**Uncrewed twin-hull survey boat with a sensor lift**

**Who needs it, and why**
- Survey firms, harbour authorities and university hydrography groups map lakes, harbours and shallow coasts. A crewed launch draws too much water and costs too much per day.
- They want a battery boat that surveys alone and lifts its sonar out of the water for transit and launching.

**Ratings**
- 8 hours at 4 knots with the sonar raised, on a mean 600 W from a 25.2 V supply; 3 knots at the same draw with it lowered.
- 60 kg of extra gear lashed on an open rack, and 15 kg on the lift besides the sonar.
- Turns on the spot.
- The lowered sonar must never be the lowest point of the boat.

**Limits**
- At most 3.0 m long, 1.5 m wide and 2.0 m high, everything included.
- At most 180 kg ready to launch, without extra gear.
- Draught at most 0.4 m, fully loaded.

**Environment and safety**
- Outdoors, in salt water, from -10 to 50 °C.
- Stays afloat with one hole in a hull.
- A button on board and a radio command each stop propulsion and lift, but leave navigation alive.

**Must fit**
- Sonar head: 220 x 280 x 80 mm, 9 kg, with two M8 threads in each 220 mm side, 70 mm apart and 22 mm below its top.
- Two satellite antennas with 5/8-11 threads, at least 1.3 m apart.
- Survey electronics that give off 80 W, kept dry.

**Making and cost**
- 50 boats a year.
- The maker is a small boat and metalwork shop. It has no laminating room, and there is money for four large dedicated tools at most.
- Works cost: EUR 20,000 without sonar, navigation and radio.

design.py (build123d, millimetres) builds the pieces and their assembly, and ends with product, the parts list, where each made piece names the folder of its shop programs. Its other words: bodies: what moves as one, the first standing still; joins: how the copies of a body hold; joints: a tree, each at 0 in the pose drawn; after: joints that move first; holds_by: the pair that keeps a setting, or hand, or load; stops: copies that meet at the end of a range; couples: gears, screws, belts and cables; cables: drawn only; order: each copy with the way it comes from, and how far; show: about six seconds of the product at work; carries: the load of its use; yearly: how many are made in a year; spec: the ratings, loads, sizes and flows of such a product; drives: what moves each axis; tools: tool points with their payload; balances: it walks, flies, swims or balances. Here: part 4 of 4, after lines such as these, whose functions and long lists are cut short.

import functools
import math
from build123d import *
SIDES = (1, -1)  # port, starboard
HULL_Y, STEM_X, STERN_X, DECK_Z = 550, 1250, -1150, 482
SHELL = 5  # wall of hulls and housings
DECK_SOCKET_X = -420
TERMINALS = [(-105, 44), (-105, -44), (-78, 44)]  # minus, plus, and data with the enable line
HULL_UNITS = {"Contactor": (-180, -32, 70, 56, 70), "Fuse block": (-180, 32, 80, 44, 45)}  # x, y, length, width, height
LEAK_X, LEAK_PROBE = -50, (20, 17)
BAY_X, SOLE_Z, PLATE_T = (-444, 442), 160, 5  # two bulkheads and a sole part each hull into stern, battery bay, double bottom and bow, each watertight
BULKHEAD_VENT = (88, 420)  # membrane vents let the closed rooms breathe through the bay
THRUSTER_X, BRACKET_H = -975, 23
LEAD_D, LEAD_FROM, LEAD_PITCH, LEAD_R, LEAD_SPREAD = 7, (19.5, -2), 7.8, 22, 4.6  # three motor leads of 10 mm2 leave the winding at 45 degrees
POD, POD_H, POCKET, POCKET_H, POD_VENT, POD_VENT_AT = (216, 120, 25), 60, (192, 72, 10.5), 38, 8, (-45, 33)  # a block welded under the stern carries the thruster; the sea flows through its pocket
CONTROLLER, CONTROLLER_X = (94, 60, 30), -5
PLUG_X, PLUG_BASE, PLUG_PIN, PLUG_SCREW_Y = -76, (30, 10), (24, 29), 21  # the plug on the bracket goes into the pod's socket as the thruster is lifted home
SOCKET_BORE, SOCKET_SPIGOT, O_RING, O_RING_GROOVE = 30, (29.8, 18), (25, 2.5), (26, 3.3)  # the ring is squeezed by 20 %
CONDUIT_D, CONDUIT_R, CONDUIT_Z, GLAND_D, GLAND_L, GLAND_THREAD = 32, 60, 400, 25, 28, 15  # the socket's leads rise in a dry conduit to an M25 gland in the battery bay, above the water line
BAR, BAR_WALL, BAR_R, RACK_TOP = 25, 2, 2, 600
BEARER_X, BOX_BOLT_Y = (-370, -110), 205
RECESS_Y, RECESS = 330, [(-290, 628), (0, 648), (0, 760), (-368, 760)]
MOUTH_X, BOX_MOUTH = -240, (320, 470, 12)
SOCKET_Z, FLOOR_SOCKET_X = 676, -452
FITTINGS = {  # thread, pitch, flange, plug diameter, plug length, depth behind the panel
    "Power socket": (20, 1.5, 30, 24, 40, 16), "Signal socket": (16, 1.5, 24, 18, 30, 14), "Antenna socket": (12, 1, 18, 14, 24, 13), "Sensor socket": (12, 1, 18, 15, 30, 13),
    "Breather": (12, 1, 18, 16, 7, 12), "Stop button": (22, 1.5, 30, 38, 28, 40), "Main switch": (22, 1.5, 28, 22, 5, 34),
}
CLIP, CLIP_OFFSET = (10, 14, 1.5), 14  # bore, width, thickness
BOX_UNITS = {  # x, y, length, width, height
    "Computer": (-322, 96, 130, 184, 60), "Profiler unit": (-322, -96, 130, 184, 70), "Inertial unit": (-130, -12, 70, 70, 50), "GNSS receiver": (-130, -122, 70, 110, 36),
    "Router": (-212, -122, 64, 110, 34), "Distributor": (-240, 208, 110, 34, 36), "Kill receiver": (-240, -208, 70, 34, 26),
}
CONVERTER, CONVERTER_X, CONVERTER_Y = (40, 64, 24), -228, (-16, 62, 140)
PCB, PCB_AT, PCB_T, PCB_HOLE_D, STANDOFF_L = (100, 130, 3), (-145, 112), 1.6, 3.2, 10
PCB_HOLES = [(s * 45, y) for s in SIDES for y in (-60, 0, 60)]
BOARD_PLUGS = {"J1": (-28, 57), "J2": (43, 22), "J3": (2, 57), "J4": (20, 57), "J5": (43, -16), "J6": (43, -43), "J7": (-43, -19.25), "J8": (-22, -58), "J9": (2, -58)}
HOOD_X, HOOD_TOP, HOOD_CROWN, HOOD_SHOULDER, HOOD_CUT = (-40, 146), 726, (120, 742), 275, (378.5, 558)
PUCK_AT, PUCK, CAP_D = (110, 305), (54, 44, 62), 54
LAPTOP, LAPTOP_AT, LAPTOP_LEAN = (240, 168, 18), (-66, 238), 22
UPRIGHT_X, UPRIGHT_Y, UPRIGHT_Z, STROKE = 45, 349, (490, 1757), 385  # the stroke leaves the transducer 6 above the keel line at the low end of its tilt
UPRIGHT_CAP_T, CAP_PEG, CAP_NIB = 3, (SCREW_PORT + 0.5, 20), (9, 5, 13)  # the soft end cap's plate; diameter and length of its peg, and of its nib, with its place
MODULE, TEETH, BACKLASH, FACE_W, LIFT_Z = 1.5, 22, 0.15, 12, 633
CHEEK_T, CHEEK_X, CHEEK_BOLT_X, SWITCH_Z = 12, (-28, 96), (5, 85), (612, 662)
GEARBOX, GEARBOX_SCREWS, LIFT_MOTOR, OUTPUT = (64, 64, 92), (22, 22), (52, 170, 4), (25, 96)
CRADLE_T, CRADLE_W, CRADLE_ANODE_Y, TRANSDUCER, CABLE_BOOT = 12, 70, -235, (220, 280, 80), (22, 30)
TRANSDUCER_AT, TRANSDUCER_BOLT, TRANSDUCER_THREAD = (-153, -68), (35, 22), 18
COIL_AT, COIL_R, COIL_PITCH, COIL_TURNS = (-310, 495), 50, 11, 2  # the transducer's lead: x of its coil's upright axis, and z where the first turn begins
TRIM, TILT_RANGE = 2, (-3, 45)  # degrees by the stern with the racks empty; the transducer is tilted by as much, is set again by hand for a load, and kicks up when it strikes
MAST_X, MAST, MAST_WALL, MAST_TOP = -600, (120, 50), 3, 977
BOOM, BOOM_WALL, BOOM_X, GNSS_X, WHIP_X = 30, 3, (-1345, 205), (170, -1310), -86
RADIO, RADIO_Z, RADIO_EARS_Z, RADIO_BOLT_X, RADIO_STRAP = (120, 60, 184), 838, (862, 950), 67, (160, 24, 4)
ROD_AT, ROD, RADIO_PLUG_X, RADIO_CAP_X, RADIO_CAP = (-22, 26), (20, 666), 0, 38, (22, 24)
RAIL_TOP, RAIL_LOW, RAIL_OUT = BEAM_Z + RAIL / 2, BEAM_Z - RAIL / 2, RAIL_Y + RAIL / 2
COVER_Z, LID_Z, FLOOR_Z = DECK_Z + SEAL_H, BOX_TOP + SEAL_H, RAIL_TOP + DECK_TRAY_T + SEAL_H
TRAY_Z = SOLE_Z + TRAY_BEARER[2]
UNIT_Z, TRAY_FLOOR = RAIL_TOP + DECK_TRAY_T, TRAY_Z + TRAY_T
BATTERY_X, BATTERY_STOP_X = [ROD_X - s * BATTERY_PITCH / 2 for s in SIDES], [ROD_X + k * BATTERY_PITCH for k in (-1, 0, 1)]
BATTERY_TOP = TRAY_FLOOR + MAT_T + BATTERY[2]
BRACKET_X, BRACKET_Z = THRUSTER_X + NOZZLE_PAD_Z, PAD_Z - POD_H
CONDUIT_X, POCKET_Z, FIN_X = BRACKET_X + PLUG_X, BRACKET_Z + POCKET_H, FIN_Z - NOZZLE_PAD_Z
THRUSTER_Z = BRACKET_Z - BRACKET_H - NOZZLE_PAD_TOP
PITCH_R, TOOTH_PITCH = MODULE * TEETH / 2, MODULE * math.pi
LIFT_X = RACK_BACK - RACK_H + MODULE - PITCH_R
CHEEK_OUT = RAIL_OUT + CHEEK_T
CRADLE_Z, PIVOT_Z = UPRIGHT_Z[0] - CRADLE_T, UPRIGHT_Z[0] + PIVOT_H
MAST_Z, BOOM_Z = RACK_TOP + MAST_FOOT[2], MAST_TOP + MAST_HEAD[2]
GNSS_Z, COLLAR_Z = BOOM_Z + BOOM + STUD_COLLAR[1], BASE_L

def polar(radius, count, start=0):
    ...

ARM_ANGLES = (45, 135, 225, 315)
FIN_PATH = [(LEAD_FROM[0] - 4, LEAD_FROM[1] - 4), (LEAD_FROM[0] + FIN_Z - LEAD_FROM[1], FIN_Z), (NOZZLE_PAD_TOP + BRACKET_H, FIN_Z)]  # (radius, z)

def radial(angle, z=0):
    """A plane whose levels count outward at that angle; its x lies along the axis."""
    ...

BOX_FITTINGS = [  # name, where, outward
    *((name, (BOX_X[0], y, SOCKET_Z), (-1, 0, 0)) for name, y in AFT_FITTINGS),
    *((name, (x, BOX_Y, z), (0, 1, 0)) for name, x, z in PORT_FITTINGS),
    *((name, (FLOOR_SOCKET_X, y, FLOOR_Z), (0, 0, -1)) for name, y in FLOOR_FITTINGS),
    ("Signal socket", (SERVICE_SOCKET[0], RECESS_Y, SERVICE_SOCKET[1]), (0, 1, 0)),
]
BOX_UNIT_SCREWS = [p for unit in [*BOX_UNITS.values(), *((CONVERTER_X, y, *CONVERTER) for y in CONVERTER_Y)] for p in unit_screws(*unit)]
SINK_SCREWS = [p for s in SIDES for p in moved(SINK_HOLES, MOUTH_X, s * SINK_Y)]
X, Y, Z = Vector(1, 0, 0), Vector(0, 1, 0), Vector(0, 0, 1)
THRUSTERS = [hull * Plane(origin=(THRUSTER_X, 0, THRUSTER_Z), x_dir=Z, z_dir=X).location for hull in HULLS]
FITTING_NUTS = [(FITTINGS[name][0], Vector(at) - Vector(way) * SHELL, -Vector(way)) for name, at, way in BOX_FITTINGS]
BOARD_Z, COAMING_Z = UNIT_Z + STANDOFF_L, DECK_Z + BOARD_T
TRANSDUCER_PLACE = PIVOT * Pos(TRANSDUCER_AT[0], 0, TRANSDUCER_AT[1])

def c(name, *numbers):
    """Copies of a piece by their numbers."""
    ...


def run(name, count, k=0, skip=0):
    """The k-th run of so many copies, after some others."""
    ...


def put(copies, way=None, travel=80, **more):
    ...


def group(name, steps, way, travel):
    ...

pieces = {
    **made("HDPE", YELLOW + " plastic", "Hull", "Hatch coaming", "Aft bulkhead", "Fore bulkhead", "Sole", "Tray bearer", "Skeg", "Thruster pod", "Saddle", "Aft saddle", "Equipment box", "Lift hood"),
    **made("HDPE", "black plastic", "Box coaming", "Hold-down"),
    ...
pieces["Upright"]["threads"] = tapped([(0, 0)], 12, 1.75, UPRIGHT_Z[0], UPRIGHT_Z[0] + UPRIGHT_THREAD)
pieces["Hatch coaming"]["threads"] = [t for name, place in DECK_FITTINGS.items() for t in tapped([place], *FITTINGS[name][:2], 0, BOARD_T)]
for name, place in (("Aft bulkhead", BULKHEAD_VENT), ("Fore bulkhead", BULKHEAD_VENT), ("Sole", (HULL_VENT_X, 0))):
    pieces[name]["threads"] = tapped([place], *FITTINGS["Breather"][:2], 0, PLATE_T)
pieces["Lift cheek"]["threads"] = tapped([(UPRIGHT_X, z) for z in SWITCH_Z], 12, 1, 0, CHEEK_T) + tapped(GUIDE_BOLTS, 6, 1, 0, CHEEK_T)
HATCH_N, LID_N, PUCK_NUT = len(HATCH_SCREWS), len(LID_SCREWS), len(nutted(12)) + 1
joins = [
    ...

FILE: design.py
    *([f"Insert-{k + 1}", host, "press"] for k, host in enumerate(HATCH_N * c("Hatch coaming", 1) + HATCH_N * c("Hatch coaming", 2) + LID_N * c("Box coaming", 1) + LID_N * c("Box coaming", 2) + 4 * c("Nozzle", 1) + 4 * c("Nozzle", 2) + c("Thruster pod", 1, 1, 2, 2))),  # pressed in hot
    *([f"Large insert-{k + 1}", host, "press"] for k, host in enumerate(c("Saddle", 1, 1, 2, 2) + c("Aft saddle", 1, 1, 2, 2) + c("Saddle", 3, 3, 4, 4) + c("Aft saddle", 3, 3, 4, 4) + 4 * c("Thruster pod", 1) + 4 * c("Thruster pod", 2))),
    *([f"Rivet nut-{k + 1}", f"Hull-{k // 2 + 1}", "crimp"] for k in range(4)),
    *([f"{a}-{k}", f"{b}-{k}", how] for k in (1, 2) for a, b, how in (("Clinch nut", "Battery tray", "press"), ("Thruster stator", "Support tube", "glue"), ("Propeller shaft", "Thruster rotor", "press"),
                                                                      ("Lift bush", "Lift cheek", "press"), ("Drive pin", "Pinion", "press"), ("Buffer", "Rail", "glue"), ("Socket seal", "Thruster socket", "press"))),
    *([f"Bearing {ring} ring-{k + 1}", f"{host}-{k // 2 + 1}", how] for k in range(4) for ring, host, how in (("outer", "Support tube", "glue"), ("inner", "Propeller shaft", "press"))),  # ceramic rings bear no tight fit: retaining compound, and a push fit
    *([f"Dowel-{k + 1}", host, "press"] for k, host in enumerate(c("Lift cheek", 1, 1, 2, 2) + 2 * c("Electronics tray"))),
    *([f"Battery pad-{k + 1}", f"Battery-{k // 4 + 1}", "glue"] for k in range(16)),
    *([pin, "Lift shaft-1", "press"] for pin in c("Drive pin", 1, 2, 3)), ["Drive pin-3", "Lift gearmotor output-1", "press"],
    *([plug, "Lift hood-1", "press"] for plug in c("Hood cap", 1, 2) + c("Crank cap") + c("Blanking plug") + c("Step plug")),
    *([f"Unit nut-{k + 1}", f"Battery tray-{k // 4 + 1}", "press"] for k in range(8)),  # clinch nuts are clinched into the sheet
    ["Lashing strap-1", "Rack link-1", "tie"], ["Laptop-1", "Lid-1", "rests"],  # the strap's hooks are left out
]


def thruster_steps(k):
    """Built on the bench; k is 0 for port and 1 for starboard."""
    n, small = k + 1, run("Thruster screw", 9, k)
    outward = [THRUSTERS[k] * radial(a).location for a in ARM_ANGLES]
    return [
        put(c("Stator base", n)), put(c("Support tube", n), X), put(small[:3], X), put(c("Thruster stator", n), -X),
        *(put(c("Bearing outer ring", number) + c("Bearing inner ring", number), way) for number, way in ((2 * n - 1, X), (2 * n, -X))),
        *group(f"rotor {n}", [put(c("Thruster rotor", n)), put(c("Propeller shaft", n), -X, 120)], -X, 120),
        put(c("Shaft collar", n), X), put(c("Set screw", n), -Z), put(c(("Port", "Starboard")[k] + " propeller"), -X), put(run("Propeller screw", 3, k), -X), put(c("Nose cone", n), X), put(small[3:5], X),
        *group(f"nozzle {n}", [put(c("Nozzle", n)), put(run("Insert", 4, k, 2 * (HATCH_N + LID_N)), Z),
                              *group(f"bracket {n}", [put(c("Thruster bracket", n)), put(c("Anode", n), -Z), put(c("Anode screw", n), -Z)], Z, 80), put(run("Nozzle screw", 4, k), Z)], -X, 200),
        put(c("Motor controller", n) + c("Thruster plug", n), Z), put(run("Controller screw", 4, k), Z),
        *(put([name], Plane(place).z_dir, 30) for name, place in zip(small[5:], outward)),
    ]


def hull_steps(k):
    """The foam is poured with the hull standing on its stem. Each room is tried with air once it is welded shut. The socket's leads are fed up the open conduit, and the gland slides on over them."""
    n, y = k + 1, SIDES[k] * HULL_Y
    vents = run("Breather", 4, k, 1)
    return [
        put(c("Hull", n)), put(c("Skeg", n), -Z), put(c("Stem strip", n), (X - Z).normalized()), put(run("Saddle", 2, k) + run("Aft saddle", 2, k), Z), put(run("Large insert", 8, k), Z), put(run("Rivet nut", 2, k), -X),
        put(c("Conduit", n), path=[[0, 0, 20], [-(CONDUIT_X + BAY_X[0]) / 2, 0, 0], [0, 0, 250]]),
        *group(f"pod {n}", [put(c("Thruster pod", n)), put(run("Large insert", 4, k, 16) + run("Insert", 2, k, 2 * (HATCH_N + LID_N) + 8), -Z)], -Z, 80), put(c("Bow foam", n), in_place="poured"),
        *(put(c(name, n), path=[[-x / 2, 0, 0], [0, 0, 520]], turn={"at": [x, y + off, 0], "axis": [0, 0, 1], "angle": angle}) for name, x, off, angle in zip(("Aft bulkhead", "Fore bulkhead"), BAY_X, (55, 25), (90, -90))),
        {"group": f"sole {n}", "steps": [put(c("Sole", n)), put(run("Tray bearer", 2, k), Z)]},
        put([f"@sole {n}"], path=[[0, -35, 0], [0, 0, 420]], turn={"at": [0, y + 40, SOLE_Z], "axis": [1, 0, 0], "angle": -75}),
        *(put([vent], path=[[s * 60, 0, 0], [0, -BULKHEAD_VENT[0], 0], [0, 0, 120]]) for vent, s in zip(vents, SIDES)), put(vents[2:3], Z, 400),
        *group(f"socket {n}", [put(c("Thruster socket", n)), put(c("Socket seal", n), Z, 20)], -Z, 80), put(run("Socket screw", 2, k), -Z), put(c("Cable gland", n), path=[[70, 0, 0], [0, 0, 150]]),
        put(c("Hatch coaming", n), Z), put(run("Insert", HATCH_N, k), Z), put(c("Power socket", n) + vents[3:], Z),
        put(c("Stern guard", n), -X, 150), put(run("Wide washer", 2, k), -X), put(run("Hull screw", 2, k), -X),
        {"group": f"thruster {n}", "steps": thruster_steps(k)}, put([f"@thruster {n}"], path=[[0, 0, -POCKET_H], [-300, 0, 0]]), put(run("Thruster bolt", 4, k), -Z, 40),
    ]


def outfit_steps(k):
    n = k + 1
    tray = [put(c("Battery tray", n)), put(c("Clinch nut", n) + run("Unit nut", 4, k), -Z), put(c("Contactor", n) + c("Fuse block", n), Z), put(run("Unit screw", 4, k), Z),
            put(c("Leak sensor", n), -Z), put(run("Unit screw", 1, k, 8), Z), put(run("Battery stop", 3, k), Z), put(run("Shell screw", 6, k, 8), -Z)]
    return [
        *group(f"tray {n}", tray, Z, 450), put(run("Shell screw", 4, k), Z, 400), put(c("Battery mat", n), Z, 400),
        put(c("Battery rod", n), Z, 400), *(step for m in (2 * k, 2 * k + 1) for step in group(f"pack {m + 1}", [put(c("Battery", m + 1)), put(run("Battery pad", 4, m), -Z)], Z, 400)),
        put(c("Hold-down", n), Z, 200), put(c("Wide washer", n + 4), Z, 200), put(c("Wing nut", n), Z, 200), put(c("Hatch gasket", n), Z),
        *group(f"hatch {n}", [put(c("Hatch cover", n)), put(c("Hatch handle", n), Z), put(run("Handle seal", 2, k), -Z), put(run("Fixing screw", 2, k), -Z)], Z, 80), put(run("Cover screw", HATCH_N, k), Z),
    ]

def box_steps():
    steps, count = [put(c("Equipment box"))], {"Power socket": 2}
    for k, way in enumerate((Z, -Z)):
        steps += [put(c("Box coaming", k + 1), way, 120), put(run("Insert", LID_N, k, 2 * HATCH_N), way)]
    for (name, where, way), (d, seat, inward) in zip(BOX_FITTINGS, FITTING_NUTS):
        nut, off = f"Panel nut M{d}", inward * (FITTINGS[name][5] - SHELL + 4)
        count.update({name: count.get(name, 0) + 1, nut: count.get(nut, 0) + 1})
        steps += [put(c(name, count[name]), way), put(c(nut, count[nut]), path=[list(off), *[[0, -seat.Y, 0]] * (seat.Y > RECESS_Y), [MOUTH_X - seat.X, -seat.Y * (seat.Y <= RECESS_Y), 0], [0, 0, 250]])]
    electronics = [put(c("Electronics tray")), put(c("Dowel", 5, 6) + run("Standoff", len(PCB_HOLES)), Z), put(c("Heat sink", 1, 2), -Z), put(run("Tray screw", len(SINK_SCREWS)), -Z),
                   put([f"{name}-1" for name in BOX_UNITS] + c("Profiler converter") + c("Converter", 1, 2), Z), put(run("Tray screw", len(BOX_UNIT_SCREWS), 0, len(SINK_SCREWS)), Z), put(c("Control board"), Z), put(run("Board screw", len(PCB_HOLES)), Z)]
    return steps + [put(c("Box gasket", 2), -Z, 120), *group("electronics", electronics, -Z, 180), put(run("Base screw", LID_N), -Z)]


order = [
    put(c("Beam")), put(c("Rail", 1, 2), -X), put(c("Beam", 2), -X), put(c("Bearer", 1, 2), Z), put(run("Rack post", 8), Z), put(c("Rack bar", 1, 2) + c("Mast bar", 1, 2), Z), put(run("Rack link", 6), Z),
    put(run("Rail crush tube", 4) + run("Rack crush tube", 8), Z), put(c("Rail crush tube", 5, 6), Y), put(c("Rail crush tube", 7, 8), -Y),
    *(step for k, s in enumerate(SIDES) for step in (put(run("Beam sleeve", 2, k), Y * s, 200), put(run("Beam pin", 2, k), X), put(run("Beam plug", 2, k), Y * s), put(c("Rack end cap", *range(k + 1, 9, 2)), Y * s))),
    *(step for k in (0, 1) for step in (*group(f"hull {k + 1}", hull_steps(k), -Z, 150), put(run("Beam clamp", 2, k) + run("Aft beam clamp", 2, k), Z), put(run("Clamp bolt", 8, k), Z), *outfit_steps(k))),
    *(step for k, s in enumerate(SIDES) for step in (put(c("Lift cheek", k + 1), Z, 250), put(run("Cheek bolt", 2, k), Y * s), put(run("Lock nut", 2, k, 14), -Y * s), put(c("Lift bush", k + 1) + run("Dowel", 2, k), Y * s))),
    *group("lift drive", [put(c("Motor bridge")), put(c("Lift gearmotor") + c("Lift gearmotor output"), Z), put(run("Fixing screw", 4, 1), -Z)], Z, 250),
    put(run("Bridge bolt", 4), Z), put(run("Lock nut", 4), -Z), put(c("Lift shaft"), Y, 800), put(c("Drive pin", 3), -X), put(c("Limit switch", 1, 2), -Y), put(run("Panel nut M12", 2, 0, PUCK_NUT), -Y),
    *(step for k, s in enumerate(SIDES) for step in (
        put(c("Wide guide", 2, 3) if k else c("Guide") + c("Wide guide"), Y * s), put(run("Guide washer", 4, k), Y * s), put(run("Guide screw", 4, k), Y * s),
        *group(f"upright {k + 1}", [put(c("Upright", k + 1)), put(c("Upright end cap", k + 1), Z), put(c("Gear rack", k + 1), -X), put(run("Rack screw", 3, k) + c("Lug screw", k + 1), X), *[put(c("Target magnet", 1, 2), -Y)] * (k == 0)], Z, 300),
        put(c("Pinion", k + 1), Y * s), put(c("Drive pin", k + 1), -X))),
    put(c("Large washer", 3), X), put(c("Stop screw"), X), put(c("Buffer", 1, 2) + c("Cable clip"), -Z), put(c("Shell screw", 21), -Z),
    *group("cradle", [put(c("Cradle")), put(c("Hinge post", 1, 2), Z), put(run("Post screw", 4) + c("Anode", 3), -Z), put(c("Anode screw", 3), -Z),
                      *group("transducer", [put(c("Transducer")), *(step for k, s in enumerate(SIDES) for step in (put(c("Tilt bracket", k + 1), Y * s), put(run("Transducer bolt", 2, k), Y * s)))], Z, 150),
                      *(step for k, s in enumerate(SIDES) for step in (put(c("Pivot screw", k + 1) + c("Large washer", k + 1), Y * s), put(c("Tilt knob", k + 1), Y * s)))], -Z, 150), put(c("Cradle bolt", 1, 2), -Z),
    *group("hood", [put(c("Lift hood")), put(c("Puck antenna") + c("Blanking plug") + c("Step plug"), Z), put(c("Crank cap"), X), put(c("Panel nut M12", PUCK_NUT), -Z, 250)], Z, 1300),
    put(run("Guide washer", 4, 2), Z), put(run("Hood screw", 4), Z), put(c("Hood cap", 1), Y), put(c("Hood cap", 2), -Y), put(c("Stop collar"), Z, 650), put(c("Stop knob"), Y),
    *group("box", box_steps(), Z, 300), put(run("Bolt seal", 4), Z, 250), put(run("Frame bolt", 4), Z, 250), put(run("Lock nut", 4, 1), -Z), put(c("Box gasket"), Z), put(c("Lid"), Z), put(run("Cover screw", LID_N, 0, 2 * HATCH_N), Z),
    *group("mast", [put(c("Mast foot")), put(c("Mast"), Z), put(c("Mast head"), Z)], -X, 400), put(run("Foot bolt", 4), Z, 50), put(run("Lock nut", 4, 0, 10), -Z),
    put(c("Radio"), -Y), put(c("Radio strap", 1, 2), Y), put(run("Radio screw", 4), Y), put(c("Radio antenna", 1, 2), Z), put(c("Radio cap"), -Z, 30),
    *group("antennas", [put(c("Antenna bar")), put(run("Boom crush tube", 4), Z), put(c("Bar end cap", 1), -X), put(c("Bar end cap", 2), X), put(c("GNSS stud", 1, 2) + c("Whip antenna"), Z), put(c("Stud bolt", 1, 2) + c("Whip nut"), -Z),
                        *(put(c("GNSS antenna", n) + c("GNSS radome", n), Z) for n in (1, 2))], Z, 100),
    put(c("Head bolt", 1, 2), Z), put(run("Lock nut", 2, 0, 8), -Z), put(c("Lashing strap"), in_place="tied"), put(c("Strap buckle") + c("Laptop"), Z),
]


def through(body, stops):
    """Points of a cable, each with its way, that move with a body."""
    return [[body, [round(v, 1) for v in point], [round(v, 3) for v in way.normalized()]] for point, way in stops]


def cable(d, start, leaves, *points, arrives, finish="black rubber"):
    """From a terminal, through points, to a terminal."""
    way = [Vector(p) for p in (start, *points)]
    ways = [Vector(leaves), *((b - a).normalized() + (after - b).normalized() for a, b, after in zip(way, way[1:], way[2:])), Vector(arrives)]
    return {"d": d, "finish": finish, "through": through("boat", zip(way, ways))}


def terminal(unit, floor, share=0, y=0):
    """A point on a unit's row of sockets, a share (-1 to 1) along it."""
    ux, uy, length, width, height = unit
    run_x, run_y = (length / 2 - 9, 0) if length > width else (0, width / 2 - 9)
    return Vector(ux + share * run_x, y + uy + share * run_y, floor + height + 6)


def mouth(index, inside=False):
    """Where a cable meets a fitting of the box, and which way it leaves."""
    name, where, way = BOX_FITTINGS[index]
    return (Vector(where) - Vector(way) * FITTINGS[name][5], -Vector(way)) if inside else (Vector(where) + Vector(way) * (4 + FITTINGS[name][4]), Vector(way))


def lead(d, a, b, level, finish="black rubber"):
    """Between two terminals, each a point (left upward) or a point with its way, by an arch at a level."""
    (a, out), (b, back) = (end if isinstance(end, tuple) else (end, Z) for end in (a, b))
    middle = (a + out * 20 + b + back * 20) / 2
    return cable(d, a, out, (middle.X, middle.Y, level), b, arrives=-back, finish=finish)


def motor_lead(k, n):
    """One phase, from the winding through the fin to its plug on the controller."""
    y, (start, knee, top) = SIDES[k] * HULL_Y + (n - 1) * LEAD_PITCH, (Vector(THRUSTER_X + z, 0, THRUSTER_Z + r) for r, z in (LEAD_FROM, *FIN_PATH[1:]))
    out, run_in = (knee - start).normalized(), LEAD_R * math.tan(math.radians(22.5))
    bend = [top + Vector(math.cos(a) - 1, 0, math.sin(a)) * LEAD_R for a in (math.radians(30 * j) for j in range(4))]
    way = [start, knee - out * (run_in + 6), knee - out * run_in, knee + Z * run_in, top - Z * 6, *bend, Vector(BRACKET_X + CONTROLLER_X + CONTROLLER[0] / 2, 0, top.Z + LEAD_R)]
    return cable(LEAD_D, start + Y * y, out, *(p + Y * y for p in way[1:]), arrives=-X)


def thruster_feed(k, n, *points, arrives, finish="black rubber"):
    """Signals, plus or minus: from the pod's socket through conduit and gland into the battery bay."""
    up, across = polar(LEAD_SPREAD, 3)[n]
    side, level = SIDES[k] * HULL_Y - across, CONDUIT_Z + up
    bend = [(CONDUIT_X + CONDUIT_R - (CONDUIT_R + up) * math.cos(a), side, CONDUIT_Z - CONDUIT_R + (CONDUIT_R + up) * math.sin(a)) for a in (math.radians(15 * j) for j in range(7))]
    return cable(LEAD_D, (CONDUIT_X - up, side, POCKET_Z + SOCKET_SPIGOT[1]), Z, (CONDUIT_X - up, side, CONDUIT_Z - CONDUIT_R - 15), *bend,
                 *((x, side, level) for x in (CONDUIT_X + CONDUIT_R + 15, BAY_X[0] + GLAND_L, BAY_X[0] + GLAND_L + 10)), *points, arrives=arrives, finish=finish)


def hull_cables(k):
    s, y = SIDES[k], SIDES[k] * HULL_Y
    contactor, fuse = (functools.partial(terminal, unit, TRAY_FLOOR, y=y) for unit in HULL_UNITS.values())
    socket, top, probe_z = Vector(DECK_SOCKET_X, y, COAMING_Z - FITTINGS["Power socket"][5]), BATTERY_TOP + 10, TRAY_Z - LEAK_PROBE[1] / 2
    plug, controller = Vector(CONDUIT_X + PLUG_BASE[0] / 2, y, BRACKET_Z + PLUG_BASE[1] / 2), Vector(BRACKET_X + CONTROLLER_X - CONTROLLER[0] / 2, y, BRACKET_Z + PLUG_BASE[1] / 2)

    def from_socket(d, across, *points, arrives=-Z):
        return cable(d, socket, -Z, socket + Vector(20, across / 5, -19), (socket.X + 80, y + across, socket.Z - 20), *points, arrives=arrives)

    return [
        *(cable(LEAD_D, (x + tx, y + ty, top), Z, (x + tx - 34, y + ty - 8 * n, top + 32 + 6 * n), *[(over, y + ty - 8, top + 44) for over in (100, 40, -70, -120)] * n, (end.X, end.Y, 370), end, arrives=-Z, finish=finish)
          for n, x in enumerate(BATTERY_X) for (tx, ty), end, finish in zip(TERMINALS, (fuse(1 - 0.3 * n), fuse(0.4 - 0.3 * n)), ("black rubber", "red rubber"))),
        lead(LEAD_D, fuse(-0.2), contactor(0.6), 300, "red rubber"),
        thruster_feed(k, 0, (-365, y + 20, 408), (-348, y + 45, 425), (-385, y + 50, 436), (socket.X + 2, y + 14, 448), socket, arrives=Z),
        *(thruster_feed(k, n, (-290, (y + end.Y) / 2, 385), (end.X - 8, end.Y, 310), end, arrives=-Z, finish=finish) for n, end, finish in ((1, contactor(-0.2), "red rubber"), (2, fuse(-0.6), "black rubber"))),
        *(cable(LEAD_D, plug + Y * across, X, controller + Y * across, arrives=X) for across in (-LEAD_PITCH, 0, LEAD_PITCH)), *(motor_lead(k, n) for n in range(3)),
        *(from_socket(4, across, (end.X, end.Y, 400), end) for across, end in ((12, fuse(-1)), (-20, contactor(-0.8)))),
        *(from_socket(5, 6 * n, *[(-150, y + 6, top + 40), (60, y + 12, top + 44)] * n, (x + TERMINALS[2][0] - 34, y + 26, top + 38), (x + TERMINALS[2][0], y + TERMINALS[2][1], top)) for n, x in enumerate(BATTERY_X)),
        from_socket(3, -28, (-160, y - 60, 450), (-80, y - 78, 425), (LEAK_X, y - 86, 370), (LEAK_X, y - 86, 200), (LEAK_X, y - 70, probe_z), (LEAK_X, y - 50, probe_z), (LEAK_X, y - LEAK_PROBE[0] / 2, probe_z), arrives=Y),
        cable(14, *mouth(k), (-545, s * 345, 665), (-550, s * 450, 645), (-462, s * 535, 605), (DECK_SOCKET_X, y, COAMING_Z + 4 + FITTINGS["Power socket"][4]), arrives=-Z),
    ]


def box_cables():
    computer, profiler, inertial, gnss, router, distributor, kill = (functools.partial(terminal, unit, UNIT_Z) for unit in BOX_UNITS.values())
    converters = [functools.partial(terminal, (CONVERTER_X, y, *CONVERTER), UNIT_Z) for y in CONVERTER_Y]
    plug = {name: Vector(PCB_AT[0] + x, PCB_AT[1] + y, BOARD_Z + PCB_T) for name, (x, y) in BOARD_PLUGS.items()}
    port, starboard, radio, fore_gnss, aft_gnss, whip, _, stop, main, sonar, lift, puck, lower, upper, service = (mouth(k, True) for k in range(len(BOX_FITTINGS)))
    supply = [(port, distributor(-1)), (starboard, distributor(-0.7)), *((distributor(0.25 * k), converter(1)) for k, converter in enumerate(converters)), (distributor(1), plug["J1"]),
              (converters[0](-1), profiler(1)), (converters[1](-1), computer(-0.2)), *((converters[2](-0.4 * k + 0.2), end) for k, end in enumerate((router(1), gnss(1), inertial(1), kill(1))))]
    signals = [(port, plug["J5"]), (starboard, plug["J6"]), (stop, plug["J3"]), (kill(0), plug["J4"]), (computer(1), plug["J8"]), (computer(-1), router(0.5)), (computer(-0.6), profiler(0.5)), (computer(0.2), inertial(-1)),
               (computer(0.6), gnss(0.4)), (radio, router(0)), (service, router(-0.5)), (fore_gnss, gnss(-0.3)), (aft_gnss, gnss(-1)), (whip, kill(-1)),
               (main, port), (main, starboard), (port, computer(0.8)), (starboard, computer(-0.8))]
    floor = [(sonar, profiler(0)), (lift, plug["J2"]), (lift, plug["J7"]), (puck, router(-1)), (lower, plug["J7"]), (upper, plug["J7"])]
    return [*(lead(4, a, b, 670 + 3 * (k % 6), "red rubber") for k, (a, b) in enumerate(supply)), *(lead(3.5, a, b, 675 + 4 * (k % 6), "grey rubber") for k, (a, b) in enumerate(signals)),
            *(cable(3.5, a, Z, a + Vector(13, 0, 11), a + Vector(30, 0, 12), (a.X + 58, 0.92 * a.Y, 648), ((a.X + 58 + b.X) / 2, (a.Y + b.Y) / 2, 680 + 4 * k), (b.X, b.Y, 662), b, arrives=-Z, finish="grey rubber") for k, ((a, _), b) in enumerate(floor))]


def transducer_lead(clip_z):
    """From the clip on it is a retractile polyurethane coil, 740 long. It spans 435 with the lift down, and closes up clear of the water."""
    (x, top), (socket, down), bend = COIL_AT, mouth(9), 3 * CLIP[0]
    boot = Plane(TRANSDUCER_PLACE * Pos(-TRANSDUCER[0] / 2 - CABLE_BOOT[1], 0, -TRANSDUCER_BOLT[1]))
    turns = [(Vector(x + COIL_R * math.sin(a), COIL_R * (1 - math.cos(a)), top - COIL_PITCH * a / math.tau), Vector(math.cos(a), math.sin(a), -COIL_PITCH / COIL_R / math.tau))
             for a in map(math.radians, range(0, 360 * COIL_TURNS + 1, 30))]
    upper = [(socket, down), (socket + (down + X) * bend, X), *((Vector(BEARER_X[0] + k * CLIP[1] / 2, 0, clip_z), X) for k in (-1, 0, 1)), *turns[:len(turns) // 2]]
    lower = [*turns[len(turns) // 2:], (boot.origin, boot.x_dir)]
    return {"d": CLIP[0], "finish": "black rubber", "through": through("boat", upper) + through("transducer", lower)}


def deck_cables():
    fore, aft = (Vector(x, 36, GNSS_Z - 4) for x in GNSS_X)
    under, beside, switch_y, clip_z = BOOM_Z - 6, BOOM_Z + 9, CHEEK_OUT - 50, RAIL_TOP - BAR - CLIP[0] / 2 - CLIP[2] - 0.5

    def forward(d, index, y, *points, arrives):
        """From a socket under the box, along the bearers' undersides to the lift."""
        start, way = mouth(index)
        return cable(d, start, way, (start.X + 28, (start.Y + y) / 2, clip_z - 3), *((x, y, clip_z) for x in (BEARER_X[0] - 10, BEARER_X[0] + 20, 60, 95)), *points, arrives=arrives)

    return [
        cable(6, fore, -Z, fore + Vector(-30, -2, -55), (80, 24, beside), *((x, 21, beside) for x in (40, 0, -380, -420)), *((x, 32, beside) for x in (-480, -520, -720, -760)), (-850, 28, BOOM_Z), (-880, 26, 935), (-770, 34, 870), (-690, 46, 835), (-620, 42, 780), (-590, 42, 700), (-540, 45, SOCKET_Z), mouth(4)[0], arrives=X),
        cable(6, aft, -Z, aft + Vector(30, -2, -62), (-1210, 24, beside), *((x, 21, beside) for x in (-1170, -1130, -1020, -980)), (-925, 22, under - 4), (-880, 6, 940), (-800, -10, 860), (-700, -36, 805), (-650, -42, 760), (-600, -44, 695), (-540, -45, SOCKET_Z), mouth(3)[0], arrives=X),
        cable(4, (WHIP_X, 0, BOOM_Z - 10), -Z, (WHIP_X - 25, 0, BOOM_Z - 32), (-170, 0, under - 3), *((x, 0, under) for x in (-200, -230, -370, -400)), (-440, 14, under - 12), (-500, 60, 910), (-570, 75, 790), (-560, 88, 700), mouth(5)[0], arrives=X),
        cable(8, (MAST_X + RADIO_PLUG_X, -(MAST[1] + RADIO[1]) / 2, RADIO_Z - 22), -Z, (-600, -70, 750), (-570, -88, 685), mouth(2)[0], arrives=X),
        cable(6, *mouth(14), (-240, 405, 712), (-240, 385, 765), (-250, 290, 800), (-280, 200, 835), (-290, 130, 790), (-240, 120, LID_Z + 13), (LAPTOP_AT[0] - LAPTOP[0] / 2, 120, LID_Z + 13), arrives=X),
        transducer_lead(clip_z),
        forward(7, 10, 247, (150, 205, 532), (170, 60, 540), (170, 0, LIFT_Z + LIFT_MOTOR[2] - LIFT_MOTOR[0] / 2), arrives=Z),
        *(forward(4, 12 + n, 238 - 7 * n, (140, 225 - 7 * n, 555), (125, 205 - 7 * n, 595), (85, 200, z - 4), (50, 230, z), (UPRIGHT_X, switch_y, z), arrives=Y) for n, z in enumerate(SWITCH_Z)),
        forward(4, 11, 224, (135, 232, 555), (126, 250, 610), (113, 298, 675), (*PUCK_AT, HOOD_TOP - 13), arrives=Z),
    ]


def propeller_body(k):
    return c(("Port", "Starboard")[k] + " propeller") + [f"{name}-{k + 1}" for name in ("Thruster rotor", "Propeller shaft", "Shaft collar", "Set screw")] + run("Propeller screw", 3, k) + run("Bearing inner ring", 2, k)


product = {
    "name": "Unmanned survey catamaran boat (marine robot) with sensor lift",
    "yearly": 50,
    "pieces": pieces,
    "bodies": {
        "boat": c("Beam"),
        "port propeller": propeller_body(0),
        "starboard propeller": propeller_body(1),
        "lift": [*c("Upright", 1, 2), *c("Upright end cap", 1, 2), *c("Gear rack", 1, 2), *run("Rack screw", 6), *c("Lug screw", 1, 2), *c("Target magnet", 1, 2), *c("Cradle"), *c("Cradle bolt", 1, 2), *c("Hinge post", 1, 2), *run("Post screw", 4),
                 *c("Pivot screw", 1, 2), *c("Large washer", 1, 2), *c("Tilt knob", 1, 2), *c("Anode", 3), *c("Anode screw", 3), *c("Stop collar"), *c("Stop knob")],
        "transducer": [*c("Transducer"), *c("Tilt bracket", 1, 2), *run("Transducer bolt", 4)],
        "lift shaft": [*c("Lift shaft"), *c("Lift gearmotor output"), *c("Pinion", 1, 2), *c("Drive pin", 1, 2, 3)],
    },
    "joins": joins,
    "joints": [
        *({"name": f"{side} propeller", "type": "hinge", "on": "boat", "moves": f"{side} propeller", "at": [THRUSTER_X, s * HULL_Y, THRUSTER_Z], "axis": [1, 0, 0]} for side, s in zip(("port", "starboard"), SIDES)),
        {"name": "lift", "type": "slide", "on": "boat", "moves": "lift", "at": [UPRIGHT_X, 0, LIFT_Z], "axis": [0, 0, -1], "range": [0, STROKE]},
        {"name": "lift shaft", "type": "hinge", "on": "boat", "moves": "lift shaft", "at": [LIFT_X, 0, LIFT_Z], "axis": [0, 1, 0]},
        {"name": "kick-up", "type": "hinge", "on": "lift", "moves": "transducer", "at": [UPRIGHT_X, 0, PIVOT_Z], "axis": [0, 1, 0], "range": [a - TRIM for a in TILT_RANGE], "after": {"lift": STROKE}, "holds_by": ["Tilt bracket-1", "Hinge post-1"]},
    ],
    "couples": [{"follows": "lift shaft", "drive": "lift", "ratio": math.degrees(1 / PITCH_R), "between": ["Pinion-1", "Gear rack-1"]}],
    "stops": [{"joint": "lift", "at": 0, "between": ["Cradle-1", "Buffer-1"]}, {"joint": "lift", "at": STROKE, "between": ["Lug screw-1", "Stop screw-1"]},
              *({"joint": "kick-up", "at": a - TRIM, "between": ["Tilt bracket-1", "Tilt knob-1"]} for a in TILT_RANGE)],
    "drives": [
        *({"joint": f"{side} propeller", "by": [f"Thruster stator-{n}", f"Thruster rotor-{n}"], "rated": 3.2, "peak": 6, "speed": 18000} for n, side in enumerate(("port", "starboard"), 1)),
        {"joint": "lift", "by": ["Lift gearmotor-1", "Lift gearmotor output-1"], "rated": 500, "peak": 650, "speed": 25, "brake": True},  # 8.3 N m on a pitch radius of 16.5; the peak is what the bridge's 2.1 A gives; the brake is a self-locking worm
    ],
    "tools": [{"on": "Cradle-1", "at": [UPRIGHT_X, 0, CRADLE_Z], "payload_kg": 15}],
    "balances": True,  # it floats
    "carries": [{"on": [*c("Rack bar", 1, 2), *run("Rack link", 4)], "newtons": 600}],
    "order": order,
    # Supply rails
    #   Each pack has its own fuse, and is dead until the main switch, or a charger's plug in the deck socket, closes its enable line. It reports volts, current, charge and heat to the computer, on one RS-485 line a hull.
    #   A pack gives 25.2 V on average, 21 V empty and 29.4 V full.
    #   25.2 V drive, one in each hull: two packs in parallel, 60 A fuse, contactor with precharge, the pod's socket, and the motor controller in the sea, which limits the current: 47 A rated, 90 A for seconds, on 10 mm2 leads, three of which go on to the motor.
    #   The four packs hold 6048 Wh; 8 hours at 600 W take 79 % of it. The computer turns the boat home by the charge that the packs report.
    #   25.2 V house, 8 A: a 15 A fuse in each hull, the hull cables, then the distributor.
    #   24 V 2 A for the profiler, 12 V 4 A for the computer, 12 V 4 A for router, radio, GNSS receiver, inertial unit and kill receiver: the profiler's own isolated converter, and two of 12 V.
    #   25.2 V 3 A at the control board's J1, and 5 V 1 A made on it for its controller and the Hall counter.
    # Loads and signals of the control board
    #   J2 lift motor (bridge, 2.1 A limit; its worm is the brake) and J7 Hall counter, through the lift socket in the box's floor; J7 also both limit switches, each through its own socket.
    #   J3 stop button and J4 kill relay, in series with both contactor coils and the lift's bridge, so that either cuts all three drives and leaves navigation alive. A soft start keeps the bridge's inrush under 1 A.
    #   A limit switch sees its magnet a few millimetres early; the counter runs the rest, and to any depth between.
    #   J5 port and J6 starboard: contactor coil, its mirror contact, throttle pulse and leak sensor, through the hull cables. J8 RS-485 to the computer. J9 programming header.
    #   Plugs of unlike pin-out differ: J1, J3 and J4 are JST VH of 2, 3 and 4 ways, J2 is a Micro-Fit of 2, and J8, J5 with J6, and J7 are JST XH of 3, 7 and 8.
    # A lead of several cores is drawn as one cable, and the ties that hold the leads to bar, mast and frame are left out
    "cables": [*hull_cables(0), *hull_cables(1), *box_cables(), *deck_cables()],
    "show": [
        {"move": {"port propeller": -360, "starboard propeller": 360}, "seconds": 0.6, "steady": True},
        {"move": {"lift": STROKE}, "seconds": 2},
        {"move": {"port propeller": -720, "starboard propeller": 0}, "seconds": 0.6, "steady": True},
        {"move": {"lift": 0}, "seconds": 2},
    ],
    "spec": {
        "size": [None, 2 * (HULL_Y + 128), UPRIGHT_Z[1] + UPRIGHT_CAP_T],
        "grams": 158000,
        "volts": 25.2, "watts": 600, "run_hours": 8,  # the rated mean draw at 4 knots with the lift raised, missed by estimate at 650 W; 3 knots at the same draw with it lowered is to be tested
        "use": "outdoor, wet, salt water", "celsius": [-10, 50],
    },
}
